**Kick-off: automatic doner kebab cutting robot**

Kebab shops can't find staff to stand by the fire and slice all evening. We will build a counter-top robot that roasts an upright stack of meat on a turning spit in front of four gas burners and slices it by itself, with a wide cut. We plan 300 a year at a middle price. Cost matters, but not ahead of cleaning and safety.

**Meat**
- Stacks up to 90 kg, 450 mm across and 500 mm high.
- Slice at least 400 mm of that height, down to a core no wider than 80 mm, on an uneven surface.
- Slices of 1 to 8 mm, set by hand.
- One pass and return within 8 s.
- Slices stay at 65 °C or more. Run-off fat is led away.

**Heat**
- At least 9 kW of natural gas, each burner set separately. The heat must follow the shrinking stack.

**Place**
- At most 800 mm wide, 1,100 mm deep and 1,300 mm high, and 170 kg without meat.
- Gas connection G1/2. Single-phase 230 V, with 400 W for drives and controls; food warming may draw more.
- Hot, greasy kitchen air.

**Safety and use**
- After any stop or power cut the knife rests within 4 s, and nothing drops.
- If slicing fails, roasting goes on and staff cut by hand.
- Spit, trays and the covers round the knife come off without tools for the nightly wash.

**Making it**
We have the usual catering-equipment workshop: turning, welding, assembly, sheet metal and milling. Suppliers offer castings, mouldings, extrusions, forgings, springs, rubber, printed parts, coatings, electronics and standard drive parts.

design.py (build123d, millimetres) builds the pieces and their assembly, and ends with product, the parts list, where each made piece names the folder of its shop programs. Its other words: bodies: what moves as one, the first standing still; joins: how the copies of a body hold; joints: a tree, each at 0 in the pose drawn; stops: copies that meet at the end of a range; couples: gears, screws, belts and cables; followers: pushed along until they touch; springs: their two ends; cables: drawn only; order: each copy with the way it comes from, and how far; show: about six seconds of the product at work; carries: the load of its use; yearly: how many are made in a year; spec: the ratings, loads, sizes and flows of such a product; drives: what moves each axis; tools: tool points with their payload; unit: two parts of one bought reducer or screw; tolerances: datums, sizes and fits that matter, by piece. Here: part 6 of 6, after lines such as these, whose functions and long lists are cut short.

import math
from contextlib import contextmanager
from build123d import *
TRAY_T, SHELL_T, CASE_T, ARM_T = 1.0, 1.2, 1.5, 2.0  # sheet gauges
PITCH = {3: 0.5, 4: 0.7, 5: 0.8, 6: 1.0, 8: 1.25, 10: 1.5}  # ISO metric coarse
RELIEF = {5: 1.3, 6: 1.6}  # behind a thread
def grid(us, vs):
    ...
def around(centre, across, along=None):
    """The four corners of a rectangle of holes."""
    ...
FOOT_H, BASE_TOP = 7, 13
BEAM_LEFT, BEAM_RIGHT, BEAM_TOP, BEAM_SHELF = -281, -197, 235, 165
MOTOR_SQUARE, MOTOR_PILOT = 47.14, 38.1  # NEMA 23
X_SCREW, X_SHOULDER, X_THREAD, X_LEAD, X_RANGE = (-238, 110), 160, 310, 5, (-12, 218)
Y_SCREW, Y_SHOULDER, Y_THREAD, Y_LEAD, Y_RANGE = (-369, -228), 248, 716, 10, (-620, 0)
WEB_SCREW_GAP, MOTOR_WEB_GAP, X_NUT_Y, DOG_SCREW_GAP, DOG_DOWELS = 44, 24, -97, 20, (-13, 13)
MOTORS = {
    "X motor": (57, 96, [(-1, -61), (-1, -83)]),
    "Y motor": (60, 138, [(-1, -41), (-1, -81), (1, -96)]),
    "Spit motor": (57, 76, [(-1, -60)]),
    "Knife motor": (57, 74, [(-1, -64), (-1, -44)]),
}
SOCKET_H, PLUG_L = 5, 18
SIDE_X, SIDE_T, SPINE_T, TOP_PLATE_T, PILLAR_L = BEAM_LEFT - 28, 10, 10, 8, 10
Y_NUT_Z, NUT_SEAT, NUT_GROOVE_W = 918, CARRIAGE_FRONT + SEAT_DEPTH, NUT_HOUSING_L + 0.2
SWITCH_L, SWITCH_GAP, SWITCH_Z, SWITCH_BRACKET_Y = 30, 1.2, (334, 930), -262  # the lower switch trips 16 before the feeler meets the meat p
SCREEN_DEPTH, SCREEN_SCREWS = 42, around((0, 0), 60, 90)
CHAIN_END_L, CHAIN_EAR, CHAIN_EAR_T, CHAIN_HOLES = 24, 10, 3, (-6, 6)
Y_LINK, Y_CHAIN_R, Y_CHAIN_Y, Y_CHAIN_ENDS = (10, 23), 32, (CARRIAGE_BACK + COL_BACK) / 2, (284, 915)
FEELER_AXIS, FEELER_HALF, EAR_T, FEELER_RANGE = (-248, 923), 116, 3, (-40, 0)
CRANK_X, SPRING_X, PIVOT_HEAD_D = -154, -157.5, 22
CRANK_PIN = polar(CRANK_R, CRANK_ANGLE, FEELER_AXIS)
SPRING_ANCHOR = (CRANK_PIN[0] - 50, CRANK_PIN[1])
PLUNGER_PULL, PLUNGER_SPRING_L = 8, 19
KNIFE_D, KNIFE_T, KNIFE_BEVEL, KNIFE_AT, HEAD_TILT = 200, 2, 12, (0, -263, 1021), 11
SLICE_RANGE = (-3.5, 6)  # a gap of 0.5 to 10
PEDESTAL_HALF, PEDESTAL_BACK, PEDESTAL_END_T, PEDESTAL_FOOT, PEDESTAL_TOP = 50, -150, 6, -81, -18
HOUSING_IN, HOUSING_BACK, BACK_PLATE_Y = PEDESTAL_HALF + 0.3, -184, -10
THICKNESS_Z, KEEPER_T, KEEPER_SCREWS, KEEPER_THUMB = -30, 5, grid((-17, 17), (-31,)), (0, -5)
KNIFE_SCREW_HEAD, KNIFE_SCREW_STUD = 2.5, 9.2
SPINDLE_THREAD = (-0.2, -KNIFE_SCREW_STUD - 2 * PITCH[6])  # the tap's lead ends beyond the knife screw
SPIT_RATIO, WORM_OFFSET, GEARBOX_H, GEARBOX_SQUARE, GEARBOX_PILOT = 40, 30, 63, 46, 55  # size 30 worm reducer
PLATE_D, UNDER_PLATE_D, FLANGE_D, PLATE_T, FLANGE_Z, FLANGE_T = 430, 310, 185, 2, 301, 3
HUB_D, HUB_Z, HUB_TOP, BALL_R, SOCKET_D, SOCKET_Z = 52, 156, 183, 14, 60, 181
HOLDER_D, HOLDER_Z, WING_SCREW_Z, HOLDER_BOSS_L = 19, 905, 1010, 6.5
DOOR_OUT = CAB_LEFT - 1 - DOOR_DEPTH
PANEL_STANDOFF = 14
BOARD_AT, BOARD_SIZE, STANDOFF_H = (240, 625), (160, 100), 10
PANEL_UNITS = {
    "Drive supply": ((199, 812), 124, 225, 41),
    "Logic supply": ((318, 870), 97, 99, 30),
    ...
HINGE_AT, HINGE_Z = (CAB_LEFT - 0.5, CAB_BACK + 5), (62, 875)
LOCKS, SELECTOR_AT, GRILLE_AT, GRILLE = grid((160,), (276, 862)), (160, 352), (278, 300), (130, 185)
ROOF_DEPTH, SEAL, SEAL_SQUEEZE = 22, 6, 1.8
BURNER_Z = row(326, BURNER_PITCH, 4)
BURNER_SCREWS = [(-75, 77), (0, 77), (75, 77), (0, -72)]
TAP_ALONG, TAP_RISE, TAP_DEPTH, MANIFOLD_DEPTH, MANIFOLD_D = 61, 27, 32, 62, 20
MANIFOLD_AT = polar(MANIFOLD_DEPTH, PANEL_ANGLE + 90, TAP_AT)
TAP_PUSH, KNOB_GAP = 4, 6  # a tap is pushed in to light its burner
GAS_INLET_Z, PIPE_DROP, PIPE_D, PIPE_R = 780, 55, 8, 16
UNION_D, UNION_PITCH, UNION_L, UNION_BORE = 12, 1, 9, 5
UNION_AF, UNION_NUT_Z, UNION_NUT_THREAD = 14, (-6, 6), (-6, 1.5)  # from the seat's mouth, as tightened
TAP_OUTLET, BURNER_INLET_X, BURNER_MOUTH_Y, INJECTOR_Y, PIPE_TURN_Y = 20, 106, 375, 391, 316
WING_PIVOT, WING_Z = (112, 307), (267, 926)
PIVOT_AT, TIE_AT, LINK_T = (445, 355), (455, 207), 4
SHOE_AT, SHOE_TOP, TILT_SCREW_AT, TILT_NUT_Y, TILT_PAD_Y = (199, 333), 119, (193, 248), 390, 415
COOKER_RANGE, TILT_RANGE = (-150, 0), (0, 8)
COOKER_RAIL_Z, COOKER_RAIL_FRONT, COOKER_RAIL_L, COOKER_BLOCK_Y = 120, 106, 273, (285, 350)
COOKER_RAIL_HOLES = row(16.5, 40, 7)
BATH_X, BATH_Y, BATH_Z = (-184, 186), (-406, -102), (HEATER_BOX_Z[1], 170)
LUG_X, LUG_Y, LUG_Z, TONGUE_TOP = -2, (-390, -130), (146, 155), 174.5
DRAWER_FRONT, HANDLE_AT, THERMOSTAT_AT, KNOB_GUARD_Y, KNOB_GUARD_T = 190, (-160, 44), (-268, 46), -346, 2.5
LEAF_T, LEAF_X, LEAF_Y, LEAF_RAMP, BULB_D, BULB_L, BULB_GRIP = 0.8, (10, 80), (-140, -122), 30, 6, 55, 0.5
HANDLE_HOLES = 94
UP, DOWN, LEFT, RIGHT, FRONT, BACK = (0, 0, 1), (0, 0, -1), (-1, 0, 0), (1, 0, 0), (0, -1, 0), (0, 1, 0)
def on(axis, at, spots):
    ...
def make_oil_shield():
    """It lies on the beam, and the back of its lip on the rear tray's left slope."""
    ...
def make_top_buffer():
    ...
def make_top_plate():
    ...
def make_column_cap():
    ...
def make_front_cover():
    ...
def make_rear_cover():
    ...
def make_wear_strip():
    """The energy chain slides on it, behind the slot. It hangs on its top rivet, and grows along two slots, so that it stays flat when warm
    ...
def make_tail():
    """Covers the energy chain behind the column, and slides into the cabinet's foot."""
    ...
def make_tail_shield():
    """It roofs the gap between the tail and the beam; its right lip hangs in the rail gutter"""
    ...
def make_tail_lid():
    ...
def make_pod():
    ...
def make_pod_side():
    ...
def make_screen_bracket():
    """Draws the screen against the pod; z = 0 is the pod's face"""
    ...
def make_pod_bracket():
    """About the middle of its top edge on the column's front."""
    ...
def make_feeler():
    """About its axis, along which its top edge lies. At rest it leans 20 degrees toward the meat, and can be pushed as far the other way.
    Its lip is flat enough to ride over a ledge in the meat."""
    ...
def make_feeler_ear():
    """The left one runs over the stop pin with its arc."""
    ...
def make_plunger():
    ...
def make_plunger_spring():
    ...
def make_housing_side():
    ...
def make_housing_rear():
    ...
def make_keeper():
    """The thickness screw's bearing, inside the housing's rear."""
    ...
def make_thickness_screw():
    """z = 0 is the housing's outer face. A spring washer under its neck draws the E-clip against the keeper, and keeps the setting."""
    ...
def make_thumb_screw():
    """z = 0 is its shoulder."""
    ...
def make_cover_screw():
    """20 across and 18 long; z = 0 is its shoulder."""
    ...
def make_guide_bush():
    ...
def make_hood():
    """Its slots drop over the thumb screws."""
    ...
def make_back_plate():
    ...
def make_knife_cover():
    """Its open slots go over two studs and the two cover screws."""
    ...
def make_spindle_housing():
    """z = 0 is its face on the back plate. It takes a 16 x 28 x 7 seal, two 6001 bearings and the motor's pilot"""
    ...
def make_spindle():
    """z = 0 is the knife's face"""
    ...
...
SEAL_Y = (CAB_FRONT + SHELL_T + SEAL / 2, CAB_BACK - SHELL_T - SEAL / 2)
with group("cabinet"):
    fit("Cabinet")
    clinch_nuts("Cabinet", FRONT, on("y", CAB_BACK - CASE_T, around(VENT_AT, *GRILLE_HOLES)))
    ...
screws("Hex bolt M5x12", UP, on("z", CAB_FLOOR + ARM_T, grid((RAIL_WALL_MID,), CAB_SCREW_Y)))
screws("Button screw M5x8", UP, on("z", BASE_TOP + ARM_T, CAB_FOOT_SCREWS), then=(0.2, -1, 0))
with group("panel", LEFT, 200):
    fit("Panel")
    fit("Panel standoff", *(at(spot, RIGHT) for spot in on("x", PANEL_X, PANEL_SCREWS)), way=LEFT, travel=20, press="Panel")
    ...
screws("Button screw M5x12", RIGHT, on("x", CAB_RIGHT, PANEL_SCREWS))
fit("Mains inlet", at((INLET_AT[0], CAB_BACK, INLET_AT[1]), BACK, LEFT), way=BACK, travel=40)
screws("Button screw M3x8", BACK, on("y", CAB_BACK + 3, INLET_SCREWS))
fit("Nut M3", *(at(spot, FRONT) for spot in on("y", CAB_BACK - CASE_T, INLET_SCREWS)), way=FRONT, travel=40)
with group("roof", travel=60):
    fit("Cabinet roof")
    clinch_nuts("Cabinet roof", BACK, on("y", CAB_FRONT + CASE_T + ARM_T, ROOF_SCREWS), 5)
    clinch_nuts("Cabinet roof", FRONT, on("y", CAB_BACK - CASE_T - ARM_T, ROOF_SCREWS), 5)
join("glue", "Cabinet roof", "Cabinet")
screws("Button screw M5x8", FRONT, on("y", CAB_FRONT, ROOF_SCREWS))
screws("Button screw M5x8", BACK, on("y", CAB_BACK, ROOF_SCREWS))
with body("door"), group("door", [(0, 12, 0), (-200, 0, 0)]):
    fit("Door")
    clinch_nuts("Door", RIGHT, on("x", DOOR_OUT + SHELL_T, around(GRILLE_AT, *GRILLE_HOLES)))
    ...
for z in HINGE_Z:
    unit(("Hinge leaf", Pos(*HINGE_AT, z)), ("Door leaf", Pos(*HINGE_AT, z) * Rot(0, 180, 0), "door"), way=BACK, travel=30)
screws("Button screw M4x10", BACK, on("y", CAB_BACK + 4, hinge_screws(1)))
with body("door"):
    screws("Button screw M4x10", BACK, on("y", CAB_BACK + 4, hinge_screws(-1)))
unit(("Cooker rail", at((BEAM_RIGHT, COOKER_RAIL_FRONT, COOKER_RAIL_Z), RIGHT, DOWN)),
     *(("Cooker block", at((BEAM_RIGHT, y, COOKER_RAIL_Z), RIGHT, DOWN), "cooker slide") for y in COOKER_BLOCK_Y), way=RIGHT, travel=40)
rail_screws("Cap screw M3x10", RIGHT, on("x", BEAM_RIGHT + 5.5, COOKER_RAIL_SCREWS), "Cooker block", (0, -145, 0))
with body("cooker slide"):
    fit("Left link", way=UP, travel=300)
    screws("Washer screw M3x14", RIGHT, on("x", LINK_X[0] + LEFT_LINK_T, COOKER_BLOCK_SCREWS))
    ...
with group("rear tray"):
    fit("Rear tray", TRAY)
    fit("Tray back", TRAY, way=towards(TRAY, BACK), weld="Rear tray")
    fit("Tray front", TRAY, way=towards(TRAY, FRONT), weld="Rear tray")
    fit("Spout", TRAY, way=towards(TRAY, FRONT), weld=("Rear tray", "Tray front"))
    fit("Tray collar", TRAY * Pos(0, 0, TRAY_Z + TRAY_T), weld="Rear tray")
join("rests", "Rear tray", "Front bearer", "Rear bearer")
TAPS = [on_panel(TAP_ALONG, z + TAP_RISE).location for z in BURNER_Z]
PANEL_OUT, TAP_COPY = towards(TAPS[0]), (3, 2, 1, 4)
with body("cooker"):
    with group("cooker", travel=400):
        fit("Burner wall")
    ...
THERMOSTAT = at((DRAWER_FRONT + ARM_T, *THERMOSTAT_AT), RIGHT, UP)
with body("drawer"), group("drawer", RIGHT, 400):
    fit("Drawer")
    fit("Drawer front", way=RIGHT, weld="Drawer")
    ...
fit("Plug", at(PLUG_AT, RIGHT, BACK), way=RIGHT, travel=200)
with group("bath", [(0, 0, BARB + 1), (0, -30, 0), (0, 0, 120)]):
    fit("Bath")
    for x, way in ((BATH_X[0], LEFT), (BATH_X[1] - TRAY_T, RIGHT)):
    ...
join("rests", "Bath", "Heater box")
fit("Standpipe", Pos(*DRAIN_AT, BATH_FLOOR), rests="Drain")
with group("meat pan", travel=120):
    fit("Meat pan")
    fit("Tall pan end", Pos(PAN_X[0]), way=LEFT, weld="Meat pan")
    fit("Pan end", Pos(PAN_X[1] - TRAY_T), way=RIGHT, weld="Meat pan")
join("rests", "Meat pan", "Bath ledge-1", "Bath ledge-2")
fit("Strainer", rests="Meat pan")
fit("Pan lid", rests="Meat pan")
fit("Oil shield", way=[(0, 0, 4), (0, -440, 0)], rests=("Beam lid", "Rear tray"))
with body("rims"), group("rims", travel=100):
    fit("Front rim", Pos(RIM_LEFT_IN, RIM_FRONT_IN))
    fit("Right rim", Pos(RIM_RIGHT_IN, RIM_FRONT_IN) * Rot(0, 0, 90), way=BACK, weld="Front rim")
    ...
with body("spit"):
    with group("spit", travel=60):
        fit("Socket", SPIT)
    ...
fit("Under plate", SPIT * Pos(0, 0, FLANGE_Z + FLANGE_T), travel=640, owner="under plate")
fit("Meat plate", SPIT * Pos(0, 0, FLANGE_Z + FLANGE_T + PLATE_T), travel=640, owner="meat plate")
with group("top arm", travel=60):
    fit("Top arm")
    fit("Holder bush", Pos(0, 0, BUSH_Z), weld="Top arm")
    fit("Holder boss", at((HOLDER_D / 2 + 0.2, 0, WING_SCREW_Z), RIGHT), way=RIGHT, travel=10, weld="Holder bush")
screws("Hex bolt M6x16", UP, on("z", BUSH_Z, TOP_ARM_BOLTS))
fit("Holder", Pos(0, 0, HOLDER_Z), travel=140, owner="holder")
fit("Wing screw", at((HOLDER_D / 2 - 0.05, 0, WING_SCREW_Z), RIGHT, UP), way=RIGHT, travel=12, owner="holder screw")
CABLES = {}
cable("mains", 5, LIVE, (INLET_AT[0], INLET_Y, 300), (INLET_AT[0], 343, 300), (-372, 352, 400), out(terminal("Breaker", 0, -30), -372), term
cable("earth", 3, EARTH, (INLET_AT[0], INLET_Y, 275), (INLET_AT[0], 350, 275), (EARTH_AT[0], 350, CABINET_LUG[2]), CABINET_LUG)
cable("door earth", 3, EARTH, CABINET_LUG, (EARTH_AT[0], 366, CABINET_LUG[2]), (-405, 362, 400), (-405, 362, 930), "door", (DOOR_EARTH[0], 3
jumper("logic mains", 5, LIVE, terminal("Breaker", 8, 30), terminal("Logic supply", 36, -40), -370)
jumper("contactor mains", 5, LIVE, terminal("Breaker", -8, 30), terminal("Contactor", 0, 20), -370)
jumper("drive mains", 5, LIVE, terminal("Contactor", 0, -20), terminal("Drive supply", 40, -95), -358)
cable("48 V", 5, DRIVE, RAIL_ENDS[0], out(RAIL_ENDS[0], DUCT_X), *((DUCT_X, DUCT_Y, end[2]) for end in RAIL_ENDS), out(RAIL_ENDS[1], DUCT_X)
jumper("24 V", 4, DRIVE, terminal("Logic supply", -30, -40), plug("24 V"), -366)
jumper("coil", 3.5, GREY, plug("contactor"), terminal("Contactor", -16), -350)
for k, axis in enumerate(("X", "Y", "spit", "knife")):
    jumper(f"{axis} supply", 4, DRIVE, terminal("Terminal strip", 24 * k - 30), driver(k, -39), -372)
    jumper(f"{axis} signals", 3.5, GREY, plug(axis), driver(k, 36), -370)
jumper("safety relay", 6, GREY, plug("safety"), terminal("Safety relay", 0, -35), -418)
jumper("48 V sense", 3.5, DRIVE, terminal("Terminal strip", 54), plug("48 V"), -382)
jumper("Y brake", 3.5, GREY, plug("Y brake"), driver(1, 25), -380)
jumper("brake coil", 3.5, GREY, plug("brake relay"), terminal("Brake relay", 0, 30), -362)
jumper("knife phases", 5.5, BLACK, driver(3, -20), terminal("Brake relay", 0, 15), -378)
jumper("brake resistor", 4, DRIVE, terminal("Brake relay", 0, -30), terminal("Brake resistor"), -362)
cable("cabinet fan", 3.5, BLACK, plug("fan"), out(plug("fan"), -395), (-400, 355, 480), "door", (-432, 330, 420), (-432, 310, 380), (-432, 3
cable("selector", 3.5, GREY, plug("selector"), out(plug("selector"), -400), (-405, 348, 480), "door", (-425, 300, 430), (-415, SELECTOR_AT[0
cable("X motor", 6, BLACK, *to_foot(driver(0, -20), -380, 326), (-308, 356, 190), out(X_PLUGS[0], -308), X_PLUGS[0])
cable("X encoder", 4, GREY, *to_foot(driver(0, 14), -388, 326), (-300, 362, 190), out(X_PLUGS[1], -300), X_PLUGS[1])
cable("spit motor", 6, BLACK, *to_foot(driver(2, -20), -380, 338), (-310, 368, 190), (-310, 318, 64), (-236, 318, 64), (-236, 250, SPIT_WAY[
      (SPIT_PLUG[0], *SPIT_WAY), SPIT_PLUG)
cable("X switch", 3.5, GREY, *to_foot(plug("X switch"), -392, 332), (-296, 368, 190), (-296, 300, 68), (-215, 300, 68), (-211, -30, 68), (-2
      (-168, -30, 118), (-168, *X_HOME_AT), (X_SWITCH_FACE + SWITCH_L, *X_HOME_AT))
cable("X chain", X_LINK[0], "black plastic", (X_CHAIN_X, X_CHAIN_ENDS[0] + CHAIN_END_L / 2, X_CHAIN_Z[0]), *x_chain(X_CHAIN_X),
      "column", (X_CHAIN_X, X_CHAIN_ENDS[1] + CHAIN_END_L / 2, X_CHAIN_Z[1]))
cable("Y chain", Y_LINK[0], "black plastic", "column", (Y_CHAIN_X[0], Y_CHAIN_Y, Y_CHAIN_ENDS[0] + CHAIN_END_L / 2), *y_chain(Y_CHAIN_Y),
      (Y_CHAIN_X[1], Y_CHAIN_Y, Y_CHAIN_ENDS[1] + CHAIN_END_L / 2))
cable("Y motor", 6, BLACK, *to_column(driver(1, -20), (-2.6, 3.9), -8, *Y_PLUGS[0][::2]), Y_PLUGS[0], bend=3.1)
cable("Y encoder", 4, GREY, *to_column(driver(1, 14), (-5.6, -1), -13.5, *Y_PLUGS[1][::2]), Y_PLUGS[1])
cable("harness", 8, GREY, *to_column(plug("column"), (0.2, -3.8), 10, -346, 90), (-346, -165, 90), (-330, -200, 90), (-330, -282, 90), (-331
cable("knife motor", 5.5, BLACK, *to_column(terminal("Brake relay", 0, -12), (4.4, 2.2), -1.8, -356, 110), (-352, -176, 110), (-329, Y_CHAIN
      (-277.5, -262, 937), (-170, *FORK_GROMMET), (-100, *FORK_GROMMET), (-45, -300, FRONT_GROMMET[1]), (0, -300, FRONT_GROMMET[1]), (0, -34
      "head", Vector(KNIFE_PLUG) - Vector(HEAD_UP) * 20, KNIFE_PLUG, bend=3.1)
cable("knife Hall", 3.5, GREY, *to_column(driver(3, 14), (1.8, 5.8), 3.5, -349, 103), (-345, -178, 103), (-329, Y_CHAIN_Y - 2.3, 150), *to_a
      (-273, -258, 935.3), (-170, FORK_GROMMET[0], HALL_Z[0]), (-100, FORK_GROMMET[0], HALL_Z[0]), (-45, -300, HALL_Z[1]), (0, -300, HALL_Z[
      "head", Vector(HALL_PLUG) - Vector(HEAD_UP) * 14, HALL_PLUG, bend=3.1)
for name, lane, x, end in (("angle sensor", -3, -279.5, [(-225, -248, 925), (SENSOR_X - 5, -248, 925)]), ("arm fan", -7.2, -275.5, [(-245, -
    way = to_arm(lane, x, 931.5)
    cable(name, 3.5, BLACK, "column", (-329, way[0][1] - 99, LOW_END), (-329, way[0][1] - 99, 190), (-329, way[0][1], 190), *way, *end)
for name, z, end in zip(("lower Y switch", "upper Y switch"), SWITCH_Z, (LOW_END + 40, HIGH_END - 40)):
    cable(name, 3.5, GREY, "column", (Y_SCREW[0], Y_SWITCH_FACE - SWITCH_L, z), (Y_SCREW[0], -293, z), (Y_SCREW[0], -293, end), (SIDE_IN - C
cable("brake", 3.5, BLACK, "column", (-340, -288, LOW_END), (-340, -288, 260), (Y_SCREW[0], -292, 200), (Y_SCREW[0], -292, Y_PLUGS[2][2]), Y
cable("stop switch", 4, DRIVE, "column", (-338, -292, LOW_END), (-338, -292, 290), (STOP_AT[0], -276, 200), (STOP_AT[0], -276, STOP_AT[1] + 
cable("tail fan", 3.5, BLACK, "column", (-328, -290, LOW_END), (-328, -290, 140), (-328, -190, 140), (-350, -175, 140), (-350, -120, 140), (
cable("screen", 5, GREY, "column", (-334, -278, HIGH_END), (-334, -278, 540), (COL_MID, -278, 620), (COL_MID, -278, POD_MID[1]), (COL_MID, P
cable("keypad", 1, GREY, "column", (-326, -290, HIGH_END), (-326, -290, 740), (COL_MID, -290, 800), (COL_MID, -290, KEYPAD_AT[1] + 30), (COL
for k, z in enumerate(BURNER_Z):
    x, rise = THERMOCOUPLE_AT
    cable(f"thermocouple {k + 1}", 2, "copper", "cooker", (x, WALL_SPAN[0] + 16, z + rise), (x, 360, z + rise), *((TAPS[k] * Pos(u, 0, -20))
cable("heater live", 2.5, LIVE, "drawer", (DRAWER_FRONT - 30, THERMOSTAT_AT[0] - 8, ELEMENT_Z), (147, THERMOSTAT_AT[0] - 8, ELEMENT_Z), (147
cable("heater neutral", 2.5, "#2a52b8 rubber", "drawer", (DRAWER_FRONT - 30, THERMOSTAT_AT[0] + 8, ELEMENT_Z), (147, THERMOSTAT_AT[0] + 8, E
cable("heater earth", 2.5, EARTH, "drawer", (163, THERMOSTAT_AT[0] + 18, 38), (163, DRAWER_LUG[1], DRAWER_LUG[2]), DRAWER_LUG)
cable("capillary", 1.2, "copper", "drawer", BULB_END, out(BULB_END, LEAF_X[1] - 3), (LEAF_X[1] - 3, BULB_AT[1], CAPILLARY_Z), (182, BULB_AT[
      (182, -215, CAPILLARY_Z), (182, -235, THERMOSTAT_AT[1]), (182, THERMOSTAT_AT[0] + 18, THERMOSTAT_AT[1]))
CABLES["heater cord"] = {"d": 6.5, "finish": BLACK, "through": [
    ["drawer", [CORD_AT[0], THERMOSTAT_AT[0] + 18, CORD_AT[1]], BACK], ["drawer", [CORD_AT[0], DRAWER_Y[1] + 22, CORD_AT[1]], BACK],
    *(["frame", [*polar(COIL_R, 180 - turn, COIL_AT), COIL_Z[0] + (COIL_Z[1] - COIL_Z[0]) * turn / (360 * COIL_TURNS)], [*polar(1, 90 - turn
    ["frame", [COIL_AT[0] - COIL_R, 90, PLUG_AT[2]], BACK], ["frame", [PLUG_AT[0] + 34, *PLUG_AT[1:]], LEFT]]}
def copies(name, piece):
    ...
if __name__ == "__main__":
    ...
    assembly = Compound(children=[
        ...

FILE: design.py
        *copies("Angle sensor", make_angle_sensor()),  # Angle sensor
        *copies("Button screw M3x8", make_screw("Button screw", 3, 8)),  # Button screw M3x8
        *copies("Plunger spring", make_plunger_spring()),  # Plunger spring
        *copies("Plunger", make_plunger()),  # Plunger
        *copies("Ball knob", make_ball_knob()),  # Ball knob
        *copies("Feeler", make_feeler()),  # Feeler
        *copies("Feeler ear", make_feeler_ear()),  # Feeler ear
        *copies("Button screw M6x20", make_screw("Button screw", 6, 20)),  # Button screw M6x20
        *copies("Hardened dowel", make_sleeve(0, 6, 18)),  # Hardened dowel
        *copies("Grommet 16x20", make_grommet(16, 20)),  # Grommet 16x20
        *copies("Back plate", make_back_plate()),  # Back plate
        *copies("Clinch stud M3x6", make_sleeve(0, 3, 6)),  # Clinch stud M3x6
        *copies("Housing side", make_housing_side()),  # Housing side
        *copies("Weld nut M5", make_nut(5, 9, 4)),  # Weld nut M5
        *copies("Housing rear", make_housing_rear()),  # Housing rear
        *copies("Keeper", make_keeper()),  # Keeper
        *copies("Button screw M3x6", make_screw("Button screw", 3, 6)),  # Button screw M3x6
        *copies("Thumb screw", make_thumb_screw()),  # Thumb screw
        *copies("Spindle housing", make_spindle_housing()),  # Spindle housing
        *copies("Outer ring 6001", make_sleeve(17.16, 28, 8)),  # Outer ring 6001
        *copies("Inner ring 6001", make_sleeve(12, 17.1, 8)),  # Inner ring 6001
        *copies("Spindle seal", make_sleeve(16, 28, 7)),  # Spindle seal
        *copies("Knife motor", make_motor(*MOTORS["Knife motor"])),  # Knife motor
        *copies("Knife rotor", make_rotor(74, 16)),  # Knife rotor
        *copies("Knife coupling", make_coupling(*KNIFE_COUPLING_SIZE, (8, 8))),  # Knife coupling
        *copies("Cap screw M3x8", make_screw("Cap screw", 3, 8)),  # Cap screw M3x8
        *copies("Button screw M4x8", make_screw("Button screw", 4, 8)),  # Button screw M4x8
        *copies("Spindle", make_spindle()),  # Spindle
        *copies("Dowel 3x6", make_sleeve(0, 3, 6)),  # Dowel 3x6
        *copies("Guide bush", make_guide_bush()),  # Guide bush
        *copies("Spring washer", make_spring_washer()),  # Spring washer
        *copies("Thickness screw", make_thickness_screw()),  # Thickness screw
        *copies("E-clip", make_e_clip()),  # E-clip
        *copies("Hood", make_hood()),  # Hood
        *copies("Knife", make_knife()),  # Knife
        *copies("Knife screw", make_knife_screw()),  # Knife screw
        *copies("Knife cover", make_knife_cover()),  # Knife cover
        *copies("Cover screw", make_cover_screw()),  # Cover screw
        *copies("Rear cover", make_rear_cover()),  # Rear cover
        *copies("Wear strip", make_wear_strip()),  # Wear strip
        *copies("Long rivet", make_rivet(SHELL_T + 2)),  # Long rivet
        *copies("Shoulder rivet", make_shoulder_rivet()),  # Shoulder rivet
        *copies("Top plate", make_top_plate()),  # Top plate
        *copies("Top buffer", make_top_buffer()),  # Top buffer
        *copies("Tail", make_tail()),  # Tail
        *copies("Tail shield", make_tail_shield()),  # Tail shield
        *copies("Tail lid", make_tail_lid()),  # Tail lid
        *copies("Tail filter", make_tail_filter()),  # Tail filter
        *copies("Tail fan", make_fan(60, 15, 50, 4)),  # Tail fan
        *copies("Button screw M4x10", make_screw("Button screw", 4, 10)),  # Button screw M4x10
        *copies("Cover spacer", make_sleeve(4.3, 8, 9.8)),  # Cover spacer
        *copies("Cover pillar", make_pillar()),  # Cover pillar
        *copies("Front cover", make_front_cover()),  # Front cover
        *copies("Pod bracket", make_pod_bracket()),  # Pod bracket
        *copies("Pod", make_pod()),  # Pod
        *copies("Pod side", make_pod_side()),  # Pod side
        *copies("Screen", make_screen()),  # Screen
        *copies("Screen glass", make_screen_glass()),  # Screen glass
        *copies("Screen bracket", make_screen_bracket()),  # Screen bracket
        *copies("Keypad", make_keypad()),  # Keypad
        *copies("Stop plate", make_stop_plate()),  # Stop plate
        *copies("Stop switch", make_pilot_body(12)),  # Stop switch
        *copies("Stop button", make_stop_button()),  # Stop button
        *copies("Panel nut", make_nut(22, 27, 5)),  # Panel nut
        *copies("Column cap", make_column_cap()),  # Column cap
        *copies("Hex bolt M6x20", make_screw("Hex bolt", 6, 20)),  # Hex bolt M6x20
        *copies("Cabinet", make_cabinet()),  # Cabinet
        *copies("Cabinet floor", make_cabinet_floor()),  # Cabinet floor
        *copies("Cabinet foot", make_cabinet_foot()),  # Cabinet foot
        *copies("Cable duct", make_cable_duct()),  # Cable duct
        *copies("Clinch nut M5", make_clinch_nut(5, 8.7, 2)),  # Clinch nut M5
        *copies("Button screw M5x12", make_screw("Button screw", 5, 12)),  # Button screw M5x12
        *copies("Button screw M5x16", make_screw("Button screw", 5, 16)),  # Button screw M5x16
        *copies("Lock washer M5", make_sleeve(5.3, 10, LUG_T)),  # Lock washer M5
        *copies("Earth lug M5", make_earth_lug(5)),  # Earth lug M5
        *copies("Nut M5", make_nut(5, 8, 4.7)),  # Nut M5
        *copies("Hex bolt M5x12", make_screw("Hex bolt", 5, 12)),  # Hex bolt M5x12
        *copies("Panel", make_panel()),  # Panel
        *copies("Panel standoff", make_sleeve(5, 7.1, PANEL_STANDOFF)),  # Panel standoff
        *copies("Standoff", make_sleeve(3, 4.2, STANDOFF_H)),  # Standoff
        *copies("Main board", make_main_board()),  # Main board
        *copies("Drive supply", make_panel_unit(PANEL_UNITS["Drive supply"])),  # Drive supply
        *copies("Logic supply", make_panel_unit(PANEL_UNITS["Logic supply"])),  # Logic supply
        *copies("Contactor", make_panel_unit(PANEL_UNITS["Contactor"])),  # Contactor
        *copies("Breaker", make_panel_unit(PANEL_UNITS["Breaker"])),  # Breaker
        *copies("Terminal strip", make_panel_unit(PANEL_UNITS["Terminal strip"])),  # Terminal strip
        *copies("Safety relay", make_panel_unit(PANEL_UNITS["Safety relay"])),  # Safety relay
        *copies("Brake relay", make_panel_unit(PANEL_UNITS["Brake relay"])),  # Brake relay
        *copies("Brake resistor", make_panel_unit(PANEL_UNITS["Brake resistor"])),  # Brake resistor
        *copies("Stepper driver", make_driver()),  # Stepper driver
        *copies("Knife driver", make_driver()),  # Knife driver
        *copies("Mains inlet", make_mains_inlet()),  # Mains inlet
        *copies("Nut M3", make_nut(3, 5.5, 2.4)),  # Nut M3
        *copies("Cabinet roof", make_cabinet_roof()),  # Cabinet roof
        *copies("Door", make_door()),  # Door
        *copies("Cabinet fan", make_fan(92, 25, 82.5, 4)),  # Cabinet fan
        *copies("Grille", make_grille()),  # Grille
        *copies("Filter", make_filter(115, 120)),  # Filter
        *copies("Outlet filter", make_filter(127, 141)),  # Outlet filter
        *copies("Button screw M4x16", make_screw("Button screw", 4, 16)),  # Button screw M4x16
        *copies("Door seal", make_seal_strip(SEAL_Z[1] - SEAL_Z[0])),  # Door seal
        *copies("Door top seal", make_seal_strip(SEAL_Y[1] - SEAL_Y[0] - SEAL)),  # Door top seal
        *copies("Selector", make_pilot_body(5)),  # Selector
        *copies("Selector knob", make_selector_knob()),  # Selector knob
        *copies("Lock", make_lock_body()),  # Lock
        *copies("Lock barrel", make_lock_barrel()),  # Lock barrel
        *copies("Lock cam", make_lock_cam()),  # Lock cam
        *copies("Hinge leaf", make_hinge_leaf([(-25, -10.1), (10.1, 25)])),  # Hinge leaf
        *copies("Door leaf", make_hinge_leaf([(-10, 10)])),  # Door leaf
        *copies("Cooker rail", make_rail(15, 10, COOKER_RAIL_L, COOKER_RAIL_HOLES, 3)),  # Cooker rail
        *copies("Cooker block", make_rail_block(32, 16, 59, (15, 10), 3, around((0, 0), 25))),  # Cooker block
        *copies("Left link", make_left_link()),  # Left link
        *copies("Washer screw M3x14", make_washer_screw()),  # Washer screw M3x14
        *copies("Right link", make_right_link()),  # Right link
        *copies("Shoe", make_shoe()),  # Shoe
        *copies("Shoe hook", make_shoe_hook()),  # Shoe hook
        *copies("Shoe pad", make_shoe_pad()),  # Shoe pad
        *copies("Tie rod", make_tie_rod()),  # Tie rod
        *copies("Rear tray", make_rear_tray()),  # Rear tray
        *copies("Tray back", make_tray_back()),  # Tray back
        *copies("Tray front", make_tray_front()),  # Tray front
        *copies("Spout", make_spout()),  # Spout
        *copies("Tray collar", make_tray_collar()),  # Tray collar
        *copies("Burner wall", make_burner_wall()),  # Burner wall
        *copies("Right shell", make_right_shell()),  # Right shell
        *copies("Pivot doubler", make_pivot_doubler()),  # Pivot doubler
        *copies("Heat shield", make_heat_shield()),  # Heat shield
        *copies("Left shell", make_left_shell()),  # Left shell
        *copies("Tilt bracket", make_tilt_bracket()),  # Tilt bracket
        *copies("Weld nut M8", make_nut(8, 14, 6.5)),  # Weld nut M8
        *copies("Cooker bottom", make_cooker_bottom()),  # Cooker bottom
        *copies("Cooker top", make_cooker_top()),  # Cooker top
        *copies("Top stiffener", make_top_stiffener()),  # Top stiffener
        *copies("Rivet", make_rivet(2 * SHELL_T)),  # Rivet
        *copies("Guard hook", make_guard_hook()),  # Guard hook
        *copies("Guard bar", make_guard_bar()),  # Guard bar
        *copies("Wing bracket", make_wing_bracket()),  # Wing bracket
        *copies("Lock nut M5", make_nut(5, 8, 5.1)),  # Lock nut M5
        *copies("Cover rest", make_cover_rest()),  # Cover rest
        *copies("Drip bearer", make_drip_bearer()),  # Drip bearer
        *copies("Drip tray", make_drip_tray()),  # Drip tray
        *copies("Thermocouple", make_thermocouple()),  # Thermocouple
        *copies("Thin nut M6", make_nut(6, 10, 3.2)),  # Thin nut M6
        *copies("Manifold", make_manifold()),  # Manifold
        *copies("Manifold plug", make_manifold_plug()),  # Manifold plug
        *copies("Gas inlet", make_gas_inlet()),  # Gas inlet
        *copies("Gas tap", make_gas_tap()),  # Gas tap
        *copies("Tap plug", make_tap_plug()),  # Tap plug
        *copies("Gas pipe", make_gas_pipe()),  # Gas pipe
        *copies("Union nut", make_union_nut()),  # Union nut
        *copies("Olive", make_olive()),  # Olive
        *copies("Button screw M6x10", make_screw("Button screw", 6, 10)),  # Button screw M6x10
        *copies("Burner", make_burner()),  # Burner
        *copies("Plaque", make_plaque()),  # Plaque
        *copies("Gas knob", make_control_knob(56, 8, 12, TAP_MARKS)),  # Gas knob
        *copies("Right wing", make_right_wing()),  # Right wing
        *copies("Wing tab", make_wing_tab()),  # Wing tab
        *copies("Wing pin", make_wing_pin()),  # Wing pin
        *copies("Wave washer M5", make_sleeve(5.3, 10, 0.5)),  # Wave washer M5
        *copies("Left wing", make_left_wing()),  # Left wing
        *copies("Left bush", make_left_bush()),  # Left bush
        *copies("Right bush", make_right_bush()),  # Right bush
        *copies("Button screw M8x25", make_screw("Button screw", 8, 25)),  # Button screw M8x25
        *copies("Star knob", make_star_knob()),  # Star knob
        *copies("Cooker back", make_cooker_back()),  # Cooker back
        *copies("Drawer", make_drawer()),  # Drawer
        *copies("Drawer front", make_drawer_front()),  # Drawer front
        *copies("Knob guard", make_knob_guard()),  # Knob guard
        *copies("Clinch stud M4x8", make_sleeve(0, 4, 8)),  # Clinch stud M4x8
        *copies("Sensor leaf", make_sensor_leaf()),  # Sensor leaf
        *copies("Thermostat bulb", make_sleeve(0, BULB_D, BULB_L)),  # Thermostat bulb
        *copies("Element", make_element()),  # Element
        *copies("Nut M4", make_nut(4, 7, 3.2)),  # Nut M4
        *copies("Handle", make_handle()),  # Handle
        *copies("Thermostat", make_thermostat()),  # Thermostat
        *copies("Thermostat spindle", make_thermostat_spindle()),  # Thermostat spindle
        *copies("Thin nut M10x1", make_nut(10, 16, 5)),  # Thin nut M10x1
        *copies("Thermostat knob", make_control_knob(40, 6, 11)),  # Thermostat knob
        *copies("Gland", make_gland()),  # Gland
        *copies("Thin nut M12x1.5", make_nut(12, 18, 6)),  # Thin nut M12x1.5
        *copies("Lock washer M4", make_sleeve(4.3, 8, LUG_T)),  # Lock washer M4
        *copies("Earth lug M4", make_earth_lug(4)),  # Earth lug M4
        *copies("Terminal cover", make_terminal_cover()),  # Terminal cover
        *copies("Plug", make_plug()),  # Plug
        *copies("Bath", make_bath()),  # Bath
        *copies("Bath end", make_bath_end()),  # Bath end
        *copies("Drain", make_drain()),  # Drain
        *copies("Standpipe", make_standpipe()),  # Standpipe
        *copies("Bath ledge", make_bath_ledge()),  # Bath ledge
        *copies("Bath hook", make_bath_hook()),  # Bath hook
        *copies("Rim lug", make_rim_lug()),  # Rim lug
        *copies("Meat pan", make_meat_pan()),  # Meat pan
        *copies("Tall pan end", make_tall_pan_end()),  # Tall pan end
        *copies("Pan end", make_pan_end()),  # Pan end
        *copies("Strainer", make_strainer()),  # Strainer
        *copies("Pan lid", make_pan_lid()),  # Pan lid
        *copies("Oil shield", make_oil_shield()),  # Oil shield
        *copies("Front rim", make_front_rim()),  # Front rim
        *copies("Right rim", make_right_rim()),  # Right rim
        *copies("Left rim", make_left_rim()),  # Left rim
        *copies("Rim dam", make_rim_dam()),  # Rim dam
        *copies("Rim tongue", make_rim_tongue()),  # Rim tongue
        *copies("Socket", make_socket()),  # Socket
        *copies("Spit flange", make_spit_flange()),  # Spit flange
        *copies("Spit bar", make_spit_bar()),  # Spit bar
        *copies("Spit tip", make_spit_tip()),  # Spit tip
        *copies("Under plate", make_under_plate()),  # Under plate
        *copies("Meat plate", make_meat_plate()),  # Meat plate
        *copies("Top arm", make_top_arm()),  # Top arm
        *copies("Holder bush", make_holder_bush()),  # Holder bush
        *copies("Holder boss", make_holder_boss()),  # Holder boss
        *copies("Hex bolt M6x16", make_screw("Hex bolt", 6, 16)),  # Hex bolt M6x16
        *copies("Holder", make_holder()),  # Holder
        *copies("Wing screw", make_wing_screw()),  # Wing screw
    ])


# ---------------------------------------------------------------- product

ALUMINIUM = ("Floating web", "Fixed web", "Motor web", "Fixed shelf", "Motor shelf", "X nut housing", "Y nut housing", "Drive dog",
             "Side plate", "Spine", "Carriage", "Top plate", "Spindle housing")
MATERIALS = {
    **dict.fromkeys(ALUMINIUM, ("aluminium 6061-T6", "aluminium")),
    **dict.fromkeys(("X buffer", "Top buffer", "Shoe pad"), ("rubber NBR", "black rubber")),
    **dict.fromkeys(("Feeler spring", "Plunger spring"), ("stainless steel 304", "stainless steel")),
    "Knife": ("stainless steel 420", "stainless steel"),
    "Wear strip": ("acetal (POM)", "black plastic"),
    "Gas pipe": ("copper", "copper"),
    **dict.fromkeys(("Guide bush", "Thickness nut"), ("phosphor bronze", "bronze")),
    "Main board": ("FR4", "green plastic"),
    "Knob guard": ("stainless steel 304", "#cfd24a paint"),
}


def threads(d, span, spots=((0, 0),), male=False, pitch=None, axis="z"):
    return [{"male": male, "d": d, "pitch": pitch or PITCH[d], "from": a, "to": b} for a, b in zip(on(axis, span[0], spots), on(axis, span[1], spots))]


def bought(name, finish="steel", grams=None, **more):
    return {"bought": name, "finish": finish, **({"grams": grams} if grams else {}), **more}


def coupling_threads(sizes):
    return threads(3, (0.5, 7), [(x, z) for x, _, z in clamp_screws(*sizes)], axis="y")


def spigot_threads(mouth, spot):
    return threads(UNION_D, (mouth, mouth + UNION_L - UNION_PITCH), [spot], True, UNION_PITCH, "y")


def socket_threads(motor):
    square, _, sockets = MOTORS[motor]
    return [thread for side, z in sockets for thread in threads(12, (side * square / 2, side * (square / 2 + SOCKET_H)), [(0, z)], True, 1, "x")]


LOCK_NUT_THREAD, PANEL_THREAD = threads(12, (-25, -39), male=True, pitch=1), threads(22, (0, -20), male=True, pitch=1.5)
STANDARDS = {"Cap screw": "ISO4762", "Button screw": "ISO7380", "Hex bolt": "ISO4017", "Set screw": "ISO4026", "Dowel": "ISO2338", "Nut": "ISO4032",
             "Thin nut": "ISO4035", "Clinch nut": "CLINCH", "Clinch stud": "STUD", "Wave washer": "DIN137"}
X_GUIDE, Y_GUIDE, COOKER_GUIDE = "profile rail guide EG20, 520 long, two blocks", "profile rail guide EG15, 725 long, two short blocks", "stainless profile rail guide MGN15, 273 long, two blocks"
X_MOTOR = "closed-loop stepper motor NEMA 23, 2 N m, 48 V 4 A"
Y_MOTOR = "closed-loop stepper motor NEMA 24, 3 N m, 48 V 4.5 A, with 24 V power-off brake"
SPIT_MOTOR, KNIFE_MOTOR = "stepper motor NEMA 23, 1.3 N m, 48 V 3 A", "brushless motor 57 mm, 48 V 170 W, 3000 rpm, with Hall sensors on a socket of their own"
REDUCER, TAP = "worm gearbox NMRV030, 40 to 1, NEMA 23 flange", "gas safety tap with saddle clamp, thermocouple magnet and M12 x 1 compression outlet"
BURNER, SCREEN = "ceramic infrared gas burner 2.66 kW with injector and M12 x 1 compression inlet", "touch screen 3.5 inch, 24 V 9 W"
STOP_UNIT, SELECTOR = "emergency stop switch 22 mm, two NC contacts, 24 V", "selector switch 22 mm, 24 V"
THERMOSTAT_UNIT, HINGE, LOCK = "capillary thermostat 30 to 90 C with thermal cut-out, 230 V 16 A", "hinge 40 x 50, stainless", "quarter-turn lock 22 mm"
# These clamp too little metal to stay tight by their stretch. Their thread lock is a dry patch, DIN 267-28; on the cooker, the grade for high heat.
SHORT_SCREWS = ("Cap screw M4x8", "Cap screw M4x10", "Cap screw M4x12", "Cap screw M6x16", "Hex bolt M5x12",
                "Button screw M3x6", "Button screw M4x6", "Button screw M4x8", "Button screw M5x8", "Button screw M6x10")


def standard(name):
    kind, _, size = name.rpartition(" ")
    if kind.startswith("Clinch"):  # the hardened 400-series type: it must be harder than the 304 sheet that it is pressed into
        return bought(f"{STANDARDS[kind]} {size}", "stainless steel", material="stainless steel 420")
    return bought(f"{STANDARDS[kind]} {size}" + " with thread lock" * (name in SHORT_SCREWS), "stainless steel")

BOUGHT = {
    **{name: standard(name) for name in PLACES if name.rpartition(" ")[0] in STANDARDS},
    **{f"{ring} ring {size}": bought(f"BEARING {size}") for ring in ("Outer", "Inner") for size in ("686", "6001")},
    "Outer ring 6905": bought("ball bearing 6905-2RS", grams=26), "Inner ring 6905": bought("ball bearing 6905-2RS", grams=16),
    "Taper cup": bought("tapered roller bearing 32004", grams=55), "Taper cone": bought("tapered roller bearing 32004", grams=42),
    "Spit seal": bought("shaft seal 25 x 42 x 7", "black rubber", 10, material="rubber FKM"),
    "Spindle seal": bought("shaft seal 16 x 28 x 7, food grade", "black rubber", 5, material="rubber FKM"),
    "Key": bought("parallel key DIN 6885 A 5 x 5 x 30", grams=6),
    **{name: bought(f"BALL {d}", "stainless steel", material="stainless steel 420") for name, d in (("Drive ball", 10), ("Centre ball", 8))},
    "Magnet": bought("sensor magnet 6 x 3, NdFeB disc, diametrically magnetised", grams=0.6), "E-clip": bought("DIN6799 6", "stainless steel"),
    "Hardened dowel": bought("hardened dowel pin ISO 8734 6 x 18", material="bearing steel 100Cr6"),
    "Washer screw M3x14": bought("cap screw with captive washer ISO 10644 M3 x 14", "stainless steel", material="stainless steel 304", threads=threads(3, (0, -13.5), male=True)),
    "Cover pillar": bought(f"hexagon pillar M4 x {PILLAR_L}, male and female", "stainless steel", material="stainless steel 304",
                           threads=threads(4, (0, -6), male=True) + threads(4, (PILLAR_L, PILLAR_L - 7))),
    "Standoff": bought(f"STANDOFF M3x{STANDOFF_H}"), "Panel standoff": bought(f"STANDOFF M5x{PANEL_STANDOFF}"),
    "Rivet": bought("RIVET 3x2.4", "stainless steel"), "Long rivet": bought("RIVET 3x3.2", "stainless steel"),
    "Shoulder rivet": bought("shoulder rivet 3 x 1.2, shoulder 5 x 2.4, head 9", "stainless steel", material="stainless steel 304", set=True),
    **{f"Weld nut M{d}": bought(f"weld nut DIN 929 M{d}", "stainless steel", material="stainless steel 304", threads=threads(d, (0, high))) for d, high in ((4, 3.5), (5, 4), (6, 5), (8, 6.5))},
    "Spring washer": bought("curved spring washer 8.4 x 14 x 0.4, 60 N", "stainless steel", material="stainless spring steel 301", flexible=True),
    "Lock nut M5": bought("all-metal lock nut DIN 980 M5", "stainless steel", material="stainless steel 304", threads=threads(5, (0, 5.1))),
    "Cable clip 16": bought("P-clip DIN 3016, 16 x 12, lined", grams=8),
    "X chain foot": bought("flat end bracket for an energy chain 10 x 32, radius 63", grams=45), "X chain head": bought("side end bracket for an energy chain 10 x 32, radius 63", grams=50),
    "Y chain end": bought("side end bracket for an energy chain 7 x 20, radius 32", grams=24, threads=threads(4, (0, CHAIN_EAR_T), grid(((Y_LINK[0] + CHAIN_EAR) / 2,), CHAIN_HOLES))),
    "Motor plug": bought("keyed motor plug with M12 ring nut, L-coded 16 A for phases, A-coded 2 A for signals", "black plastic", 8, threads=threads(12, (0, SOCKET_H), pitch=1)),
    **dict.fromkeys(("Door seal", "Door top seal"), bought("self-adhesive closed-cell EPDM sponge strip 6 x 6", "black rubber", material="foam")),
    **{f"Lock washer M{d}": bought(f"serrated lock washer DIN 6798 A M{d}", "stainless steel") for d in (4, 5)},
    **{f"Earth lug M{d}": bought(f"ring cable lug M{d}, tinned copper", grams=1, material="copper") for d in (4, 5)},
    **{f"Grommet {size}": bought(f"open cable grommet {size}", "black rubber", material="rubber EPDM") for size in ("24x4", "16x2", "16x4", "16x20")},
    **{f"Spring pin 3x{length}": bought(f"grooved pin with neck DIN 1469 C 3 x {length}", "stainless steel") for length in (12, 36)},
    "Circlip": bought("circlip DIN 471 20 x 1.2", "blackened steel", 1.3, material="spring steel"),
    "Screw circlip": bought("circlip DIN 471 10 x 1", "blackened steel", 0.3, material="spring steel"),
    "Panel nut": bought("panel nut M22 x 1.5", "black plastic", 2, threads=threads(22, (0, 5), pitch=1.5)),
    "Shim ring": bought("shim ring 6 x 8 x 1", "stainless steel"), "Cover spacer": bought("spacer sleeve 8 x 4.3 x 9.8", "stainless steel", 2, material="stainless steel 304"),
    "Foot": bought("machine foot 32 with rubber pad, M6", "stainless steel", 25, threads=threads(6, (FOOT_H, BASE_TOP), male=True)),
    "Gearbox": bought(REDUCER, "#5a6f8c paint", 850, threads=threads(6, (0, -12), around((0, 0), GEARBOX_SQUARE))
                      + threads(4, (GEARBOX_FLANGE, GEARBOX_FLANGE + 8), around((WORM_OFFSET, -GEARBOX_H / 2), MOTOR_SQUARE), axis="x")),
    "Worm wheel": bought(REDUCER, "bronze", 230), "Worm": bought(REDUCER, grams=140),
    "Spit motor": bought(SPIT_MOTOR, "black paint", 800, threads=socket_threads("Spit motor")), "Spit rotor": bought(SPIT_MOTOR, grams=250),
    "X motor": bought(X_MOTOR, "black paint", 1050, threads=socket_threads("X motor")), "X rotor": bought(X_MOTOR, grams=300),
    "Y motor": bought(Y_MOTOR, "black paint", 1800, threads=socket_threads("Y motor")), "Y rotor": bought(Y_MOTOR, grams=500),
    "Knife motor": bought(KNIFE_MOTOR, "black paint", 750, threads=socket_threads("Knife motor")), "Knife rotor": bought(KNIFE_MOTOR, grams=220),
    "X ball screw": bought("ball screw SFU1605", grams=520, threads=LOCK_NUT_THREAD), "X ball nut": bought("ball screw SFU1605", grams=190),
    "Y ball screw": bought("ball screw SFU1610", grams=1130, threads=LOCK_NUT_THREAD), "Y ball nut": bought("ball screw SFU1610", grams=200),
    "Fixed unit": bought("bearing unit FK12, paired angular contact", "blackened steel", 200), "Fixed sleeve": bought("bearing unit FK12, paired angular contact", grams=60, threads=threads(12, (-29, -37), pitch=1)),
    "Floating unit": bought("bearing unit FF12", "blackened steel", 110), "Floating ring": bought("bearing unit FF12", grams=8),
    "Screw coupling": bought("clamping jaw coupling 25 x 30, bores 10 and 8", "aluminium", 30, threads=coupling_threads(SCREW_COUPLING_SIZE)),
    "Knife coupling": bought("clamping jaw coupling 20 x 27, bores 8", "aluminium", 17, threads=coupling_threads(KNIFE_COUPLING_SIZE)),
    "X rail": bought(X_GUIDE, grams=1080), "X block": bought(X_GUIDE, grams=240, threads=threads(5, (28, 21), around((0, 0), 32))),
    "Y rail": bought(Y_GUIDE, grams=900), "Y block": bought(Y_GUIDE, grams=90, threads=threads(4, (24, 18), grid((-13, 13), (0,)))),
    "Cooker rail": bought(COOKER_GUIDE, grams=290), "Cooker block": bought(COOKER_GUIDE, grams=90, threads=threads(3, (16, 12), around((0, 0), 25))),
    **{name: bought(f"inductive proximity switch M8, 2 mm on all metals, 24 V, NPN, normally {rest}", grams=15, threads=threads(8, (0, -SWITCH_L), male=True, pitch=1))
       for name, rest in (("Proximity switch", "open"), ("Limit switch", "closed"))},
    "Buffer": bought("polyurethane buffer 20 x 10, M5", "#c9cc4e plastic", 7, material="TPU", threads=threads(5, (0, -5), male=True)),
    "Arm fan": bought("fan 40 x 10 with finger guard and filter mat, 24 V 1.2 W", "black plastic", 15, threads=threads(3, (0, 10), around((0, 0), 32))),
    "Tail fan": bought("fan 60 x 15 with finger guard, 24 V 2 W", "black plastic", 35, threads=threads(4, (0, 15), around((0, 0), 50))),
    "Cabinet fan": bought("fan 92 x 25 with finger guard, 24 V 3 W", "black plastic", 95, threads=threads(4, (0, 25), around((0, 0), 82.5))),
    **{name: bought(f"filter mat {size}", "white plastic", 5, material="felt") for name, size in (("Filter", "120 x 115 x 10"), ("Outlet filter", "141 x 127 x 10"), ("Tail filter", "110 x 93 x 3"))},
    "Angle sensor": bought("magnetic angle sensor, 12 bit, 5 V", "black plastic", 10, threads=threads(3, (0, 8), grid((0,), (-6, 6)))),
    "Ball knob": bought("ball knob 25, M5", "black plastic", 12, material="bakelite", threads=threads(5, (2, 17))),
    "Screen": bought(SCREEN, "#4a4a4a plastic", 290, threads=threads(4, (-SCREEN_DEPTH, 8 - SCREEN_DEPTH), SCREEN_SCREWS)), "Screen glass": bought(SCREEN, "#9aa0a0 plastic", 20),
    "Keypad": bought("membrane keypad, six keys", "#b4b8c0 plastic", 10),
    "Stop plate": bought("legend plate for a 22 mm switch", "#cfd24a plastic", 3),
    "Stop switch": bought(STOP_UNIT, "black plastic", 45, threads=PANEL_THREAD), "Stop button": bought(STOP_UNIT, "#d80f0f plastic", 15),
    "Selector": bought(SELECTOR, "black plastic", 35, threads=PANEL_THREAD), "Selector knob": bought(SELECTOR, "black plastic", 5),
    "Mains inlet": bought("mains inlet IEC C14 with switch and fuse, 230 V 10 A", "black plastic", 30),
    "Drive supply": bought("power supply 230 V to 48 V 12.5 A, 600 W", "aluminium", 950), "Logic supply": bought("power supply 230 V to 24 V 3.2 A, 75 W", "aluminium", 300),
    "Contactor": bought("contactor 230 V 9 A, coil 24 V", "grey plastic", 230), "Breaker": bought("circuit breaker, two poles, 230 V 6 A", "white plastic", 220),
    "Safety relay": bought("safety relay 24 V 2 W, two channels, monitored reset", "#d9b51c plastic", 150),
    "Brake relay": bought("relay with three changeover contacts 16 A, coil 24 V", "grey plastic", 110),
    "Brake resistor": bought("brake resistor 3 x 1.5 ohm, 50 W", "aluminium", 110),
    "Terminal strip": bought("terminal strip, 12 ways, 20 A", "grey plastic", 90), "Column terminals": bought("terminal block with 37-pin D-sub socket", "grey plastic", 90),
    "Stepper driver": bought("stepper driver 48 V 6 A with encoder, enable and limit inputs and a brake output", "black paint", 280), "Knife driver": bought("brushless driver 48 V 15 A with Hall and enable inputs and status lamp", "black paint", 280),
    "Lock": bought(LOCK, "black plastic", 30, threads=PANEL_THREAD), "Lock barrel": bought(LOCK, grams=20, threads=threads(5, (LOCK_BEHIND - 2.8, LOCK_BEHIND + 8))),
    "Lock cam": bought("cam 38 with square 8, for a quarter-turn lock", grams=17),
    "Hinge leaf": bought(HINGE, "black paint", 45), "Door leaf": bought(HINGE, "black paint", 35),
    "Burner": bought(BURNER, "stainless steel", 900, threads=threads(4, (0, 3), BURNER_SCREWS, axis="y") + spigot_threads(BURNER_MOUTH, BURNER_INLET)),
    "Plaque": bought(BURNER, "#f7c45e paint", 300, material="ceramic"),
    "Gas tap": bought(TAP, "brass", 110, threads=spigot_threads(-TAP_OUTLET, (0, -TAP_DEPTH))), "Tap plug": bought(TAP, "brass", 25),
    "Union nut": bought("brass compression nut ISO 8434-1 LL 8, M12 x 1", "brass", 8, threads=threads(UNION_D, UNION_NUT_THREAD, pitch=UNION_PITCH)),
    "Olive": bought("brass olive, cutting ring ISO 8434-1 LL 8", "brass", 1.3),
    "Thermocouple": bought("thermocouple 270 long, M6 sleeve, M8 x 1 nut", "brass", 7, threads=threads(6, (0, -8), male=True)),
    "Gas knob": bought("gas tap knob 56", "#2a2a2a plastic", 30, material="PA6-GF30"),
    "Star knob": bought("star knob 50 with stud M8 x 78", "#2a2a2a plastic", 70, threads=threads(8, (3, STAR_STUD), male=True)),
    "Wing screw": bought("wing screw M6 x 8, stainless", "stainless steel", 25, threads=threads(6, (0, 8), male=True)),
    "Element": bought("sheathed heating element 230 V 640 W", "stainless steel", 420, material="stainless steel 304"),
    "Handle": bought("bridge handle 94, M6", "#2a2a2a plastic", 45, threads=threads(6, (0, 12), grid((-HANDLE_HOLES / 2, HANDLE_HOLES / 2), (0,)))),
    "Thermostat": bought(THERMOSTAT_UNIT, grams=70, threads=threads(10, (0, 5.5), male=True, pitch=1)), "Thermostat spindle": bought(THERMOSTAT_UNIT, grams=5),
    "Thermostat bulb": bought("sensing bulb 6 x 55 on a capillary", "copper", 8, material="copper"),
    "Thermostat knob": bought("thermostat knob 40", "#2a2a2a plastic", 12, material="PA6-GF30"),
    "Gland": bought("GLAND M12", "black plastic"), "Plug": bought("mains plug CEE 7/7, 230 V 16 A", "#d4d4d8 plastic", 45),
}
PLANNED_THREADS = {
    **dict.fromkeys(("Thumb screw", "Cover screw"), threads(5, (-RELIEF[5], -7), male=True)),
    "Thickness screw": threads(6, (-12, -37), male=True),
    "Knife screw": threads(6, (-RELIEF[6], -KNIFE_SCREW_STUD), male=True),
    "Gas inlet": threads(20.9, (GAS_INLET_L - 16, GAS_INLET_L), male=True, pitch=1.814),
    "Spindle": threads(6, SPINDLE_THREAD),
    "Plunger": threads(5, (29.5, 43), male=True),
    "Thickness nut": threads(6, (2, -PEDESTAL_END_T)),
    "Keeper": threads(5, (HOUSING_BACK + ARM_T, HOUSING_BACK + ARM_T + KEEPER_T), [KEEPER_THUMB], axis="y"),
}


def made(name):
    material, finish = MATERIALS.get(name, ("stainless steel 304", "stainless steel"))
    planned = {"threads": PLANNED_THREADS[name]} if name in PLANNED_THREADS else {}
    springy = {"flexible": True} if name == "Sensor leaf" else {}
    return {"folder": name.lower().replace(" ", "_"), "material": material, "finish": finish, **planned, **springy}


def joint(name, kind, parent, point, axis, span=None, moves=None, **more):
    return {"name": name, "type": kind, "on": parent, "moves": moves or name, "at": tuple(point), "axis": axis, **({"range": span} if span else {}), **more}


JOINTS = [
    joint("X", "slide", "frame", (BEAM_LEFT, X_NUT_Y, X_SCREW[1]), BACK, X_RANGE, "column"),
    joint("X screw", "hinge", "frame", X_FRAME.position, BACK),
    joint("Y", "slide", "column", (*Y_SCREW, Y_NUT_Z), UP, Y_RANGE, "arm"),
    joint("Y screw", "hinge", "column", Y_FRAME.position, UP),
    joint("thickness", "slide", "arm", THICKNESS.position, TO_MEAT, SLICE_RANGE, "head"),
    joint("thickness knob", "hinge", "head", THICKNESS.position, TO_MEAT, [360 * end / PITCH[6] for end in SLICE_RANGE], holds_by=["Spring washer-1", "Thickness screw-1"]),
    joint("knife", "hinge", "head", KNIFE_AT, TO_MEAT),
    joint("feeler", "hinge", "arm", FEELER.position, RIGHT, FEELER_RANGE),  # the meat pushes it back against its spring
    joint("plunger", "slide", "arm", PLUNGER.position, RIGHT, (0, PLUNGER_PULL)),
    joint("spit", "hinge", "frame", (0, 0, HUB_Z), UP),
    joint("spit rotor", "hinge", "frame", WORM.position, RIGHT),
    joint("meat plate", "slide", "spit", (0, 0, FLANGE_Z), towards(SPIT, FRONT), (0, 260), loose=True),
    joint("under plate", "slide", "spit", (0, 0, FLANGE_Z), towards(SPIT, FRONT), (0, 200), loose=True),
    joint("holder screw", "screw", "frame", (HOLDER_D / 2, 0, WING_SCREW_Z), LEFT, (-360 * (HOLDER_BOSS_L + 0.5) / PITCH[6], 0), pitch=PITCH[6], comes_out=True),
    joint("holder", "slide", "frame", (0, 0, BUSH_Z), UP, (0, 130), after={"holder screw": -360}, comes_out=True, holds_by=["Wing screw-1", "Holder-1"]),
    joint("rims", "slide", "frame", (LUG_X, BATH_Y[0], LUG_Z[1]), UP, (0, 30), comes_out=True),
    joint("cooker slide", "slide", "frame", (BEAM_RIGHT, COOKER_BLOCK_Y[0], COOKER_RAIL_Z), BACK, COOKER_RANGE),  # level; the shoe's rubber pad holds it with about 80 N
    joint("tilt", "hinge", "cooker slide", (0, *PIVOT_AT), RIGHT, TILT_RANGE, "cooker"),
    joint("tilt knob", "screw", "cooker", (TILT_SCREW_AT[0], TILT_PAD_Y, TILT_SCREW_AT[1]), FRONT, (0, 7300), pitch=PITCH[8], comes_out=True),
    joint("right wing", "hinge", "cooker", (*WING_PIVOT, WING_Z[0]), UP, (-60, 22), holds_by=["Wave washer M5-1", "Wing tab-1"]),
    joint("left wing", "hinge", "cooker", (-WING_PIVOT[0], WING_PIVOT[1], WING_Z[0]), UP, (-26, 61), holds_by=["Wave washer M5-2", "Wing tab-3"]),

    *(joint(f"tap {k}", "turn-slide", "cooker", tap.position, PANEL_OUT, {"slide": (-TAP_PUSH, 0), "turn": (-90, 70)})
      for k, tap in enumerate(TAPS, 1)),
    joint("door", "hinge", "frame", (*HINGE_AT, HINGE_Z[0]), UP, (-110, 0), after={"lock 1": -90, "lock 2": -90}),
    *(joint(f"lock {k}", "hinge", "door", (DOOR_OUT, *spot), RIGHT, (-90, 0)) for k, spot in enumerate(LOCKS, 1)),
    joint("selector", "hinge", "door", (DOOR_OUT, *SELECTOR_AT), RIGHT, (0, 60)),
    joint("stop button", "slide", "column", STOP.position, BACK, (0, 5)),
    joint("drawer", "slide", "frame", (DRAWER_FRONT, *HANDLE_AT), RIGHT, (0, 250), comes_out=True),
    joint("thermostat", "hinge", "drawer", THERMOSTAT.position, RIGHT, (0, 270)),
]

product = {
    "name": "Doner roasting and slicing robot",
    "yearly": 300,
    "pieces": {name: BOUGHT.get(name) or made(name) for name in PLACES},
    "bodies": BODIES,
    "joins": JOINS,
    "joints": JOINTS,
    "stops": [
        {"joint": "X", "at": X_RANGE[0], "between": ["Drive dog-1", "X buffer-1"]},
        {"joint": "X", "at": X_RANGE[1], "between": ["Drive dog-1", "X buffer-2"]},
        {"joint": "Y", "at": Y_RANGE[0], "between": ["Arm root-1", "Buffer-1"]},
        {"joint": "Y", "at": Y_RANGE[1], "between": ["Carriage-1", "Top buffer-1"]},
        *({"joint": "thickness", "at": end, "between": ["Housing side-1", "Guide bush-1"]} for end in SLICE_RANGE),
        *({"joint": "feeler", "at": end, "between": [piece, "Dowel 6x40-1"]} for end, piece in zip(FEELER_RANGE, ("Feeler ear-1", "Feeler crank-1"))),
        {"joint": "plunger", "at": 0, "between": ["Ball knob-1", "Plunger barrel-1"]},
        {"joint": "plunger", "at": PLUNGER_PULL, "between": ["Plunger-1", "Plunger barrel-1"]},
        *({"joint": "cooker slide", "at": end, "between": [f"Cooker block-{k}", f"Slide stop-{k}"]} for k, end in enumerate(COOKER_RANGE, 1)),
        {"joint": "holder", "at": 0, "between": ["Holder-1", "Holder bush-1"]},
    ],
    "couples": [
        {"follows": "X screw", "drive": "X", "ratio": -360 / X_LEAD, "between": ["X ball screw-1", "X ball nut-1"], "unit": True},
        {"follows": "Y screw", "drive": "Y", "ratio": -360 / Y_LEAD, "between": ["Y ball screw-1", "Y ball nut-1"], "unit": True},
        {"follows": "spit rotor", "drive": "spit", "ratio": SPIT_RATIO, "between": ["Worm-1", "Worm wheel-1"], "unit": True},
        {"follows": "thickness", "drive": "thickness knob", "ratio": PITCH[6] / 360, "between": ["Thickness nut-1", "Thickness screw-1"]},
    ],
    "followers": [{"joint": "tilt", "between": ["Star knob-1", "Right link-1"], "toward": 1}],
    "drives": [
        {"joint": "X", "by": ["X motor-1", "X rotor-1"], "rated": 900, "peak": 2200, "speed": 80},
        {"joint": "Y", "by": ["Y motor-1", "Y rotor-1"], "rated": 800, "peak": 1650, "speed": 200, "brake": True},
        {"joint": "knife", "by": ["Knife motor-1", "Knife rotor-1"], "rated": 0.54, "peak": 1.3, "speed": 18000},
        {"joint": "spit", "by": ["Spit motor-1", "Spit rotor-1"], "rated": 17, "peak": 28, "speed": 60},
    ],
    "tools": [
        {"on": "Knife-1", "at": KNIFE_AT, "payload_kg": 2},  # the push of a cut, which goes through the spindle
        {"on": "Spit bar-1", "at": (0, 0, 600), "payload_kg": 90},  # the meat
    ],
    "springs": [
        {"copy": "Feeler spring-1", "from": ["arm", (SPRING_X, *SPRING_ANCHOR)], "to": ["feeler", (SPRING_X, *CRANK_PIN)]},
        {"copy": "Plunger spring-1", "from": ["plunger", tuple((PLUNGER * Pos(0, 0, 3)).position)], "to": ["arm", tuple((PLUNGER * Pos(0, 0, 3 + PLUNGER_SPRING_L)).position)]},
    ],
    "tolerances": {"together": [["Rail wall", web] for web in X_WEB_NAMES]},
    "cables": list(CABLES.values()),
    "order": ORDER,
    "show": [
        {"move": {"X": 20, "knife": 720}, "seconds": 0.6},
        {"move": {"Y": -560, "knife": 3600, "feeler": -20}, "seconds": 1.6},
        {"move": {"X": 0, "knife": 4000, "feeler": 0}, "seconds": 0.3},
        {"move": {"Y": 0, "spit": 40, "knife": 5400}, "seconds": 1},
        {"move": {"X": 130, "knife": 6500}, "seconds": 0.8},
        {"move": {"Y": -560, "knife": 9400, "feeler": -20}, "seconds": 1.6},
        {"move": {"X": 0, "Y": 0, "spit": 80, "knife": 10800, "feeler": 0}, "seconds": 1.2},
    ],
    "carries": [{"on": ["Spit flange-1"], "newtons": 900}],
    "spec": {
        "size": [720, 995, 1150], "grams": 150000, "volts": 230, "watts": 400,
        "mates": [["Gas inlet-1", "G1/2"]],
        "hot": {"Element-1": 400, "Burner wall-1": 200, **{f"{piece}-{k + 1}": heat for k in range(len(BURNER_Z)) for piece, heat in (("Plaque", 850), ("Burner", 250))}},
        "flows": [{"of": "natural gas", "bar": 0.05, "in": (MANIFOLD_AT[0], MANIFOLD_AT[1] + GAS_INLET_L - 3, GAS_INLET_Z),
                   "out": (60, INJECTOR_Y, BURNER_Z[0] + BURNER_INLET[1]), "open": {"tap 1.turn": 0}, "shut": {"tap 1.turn": -90}, "bore": 3}],
    },
}
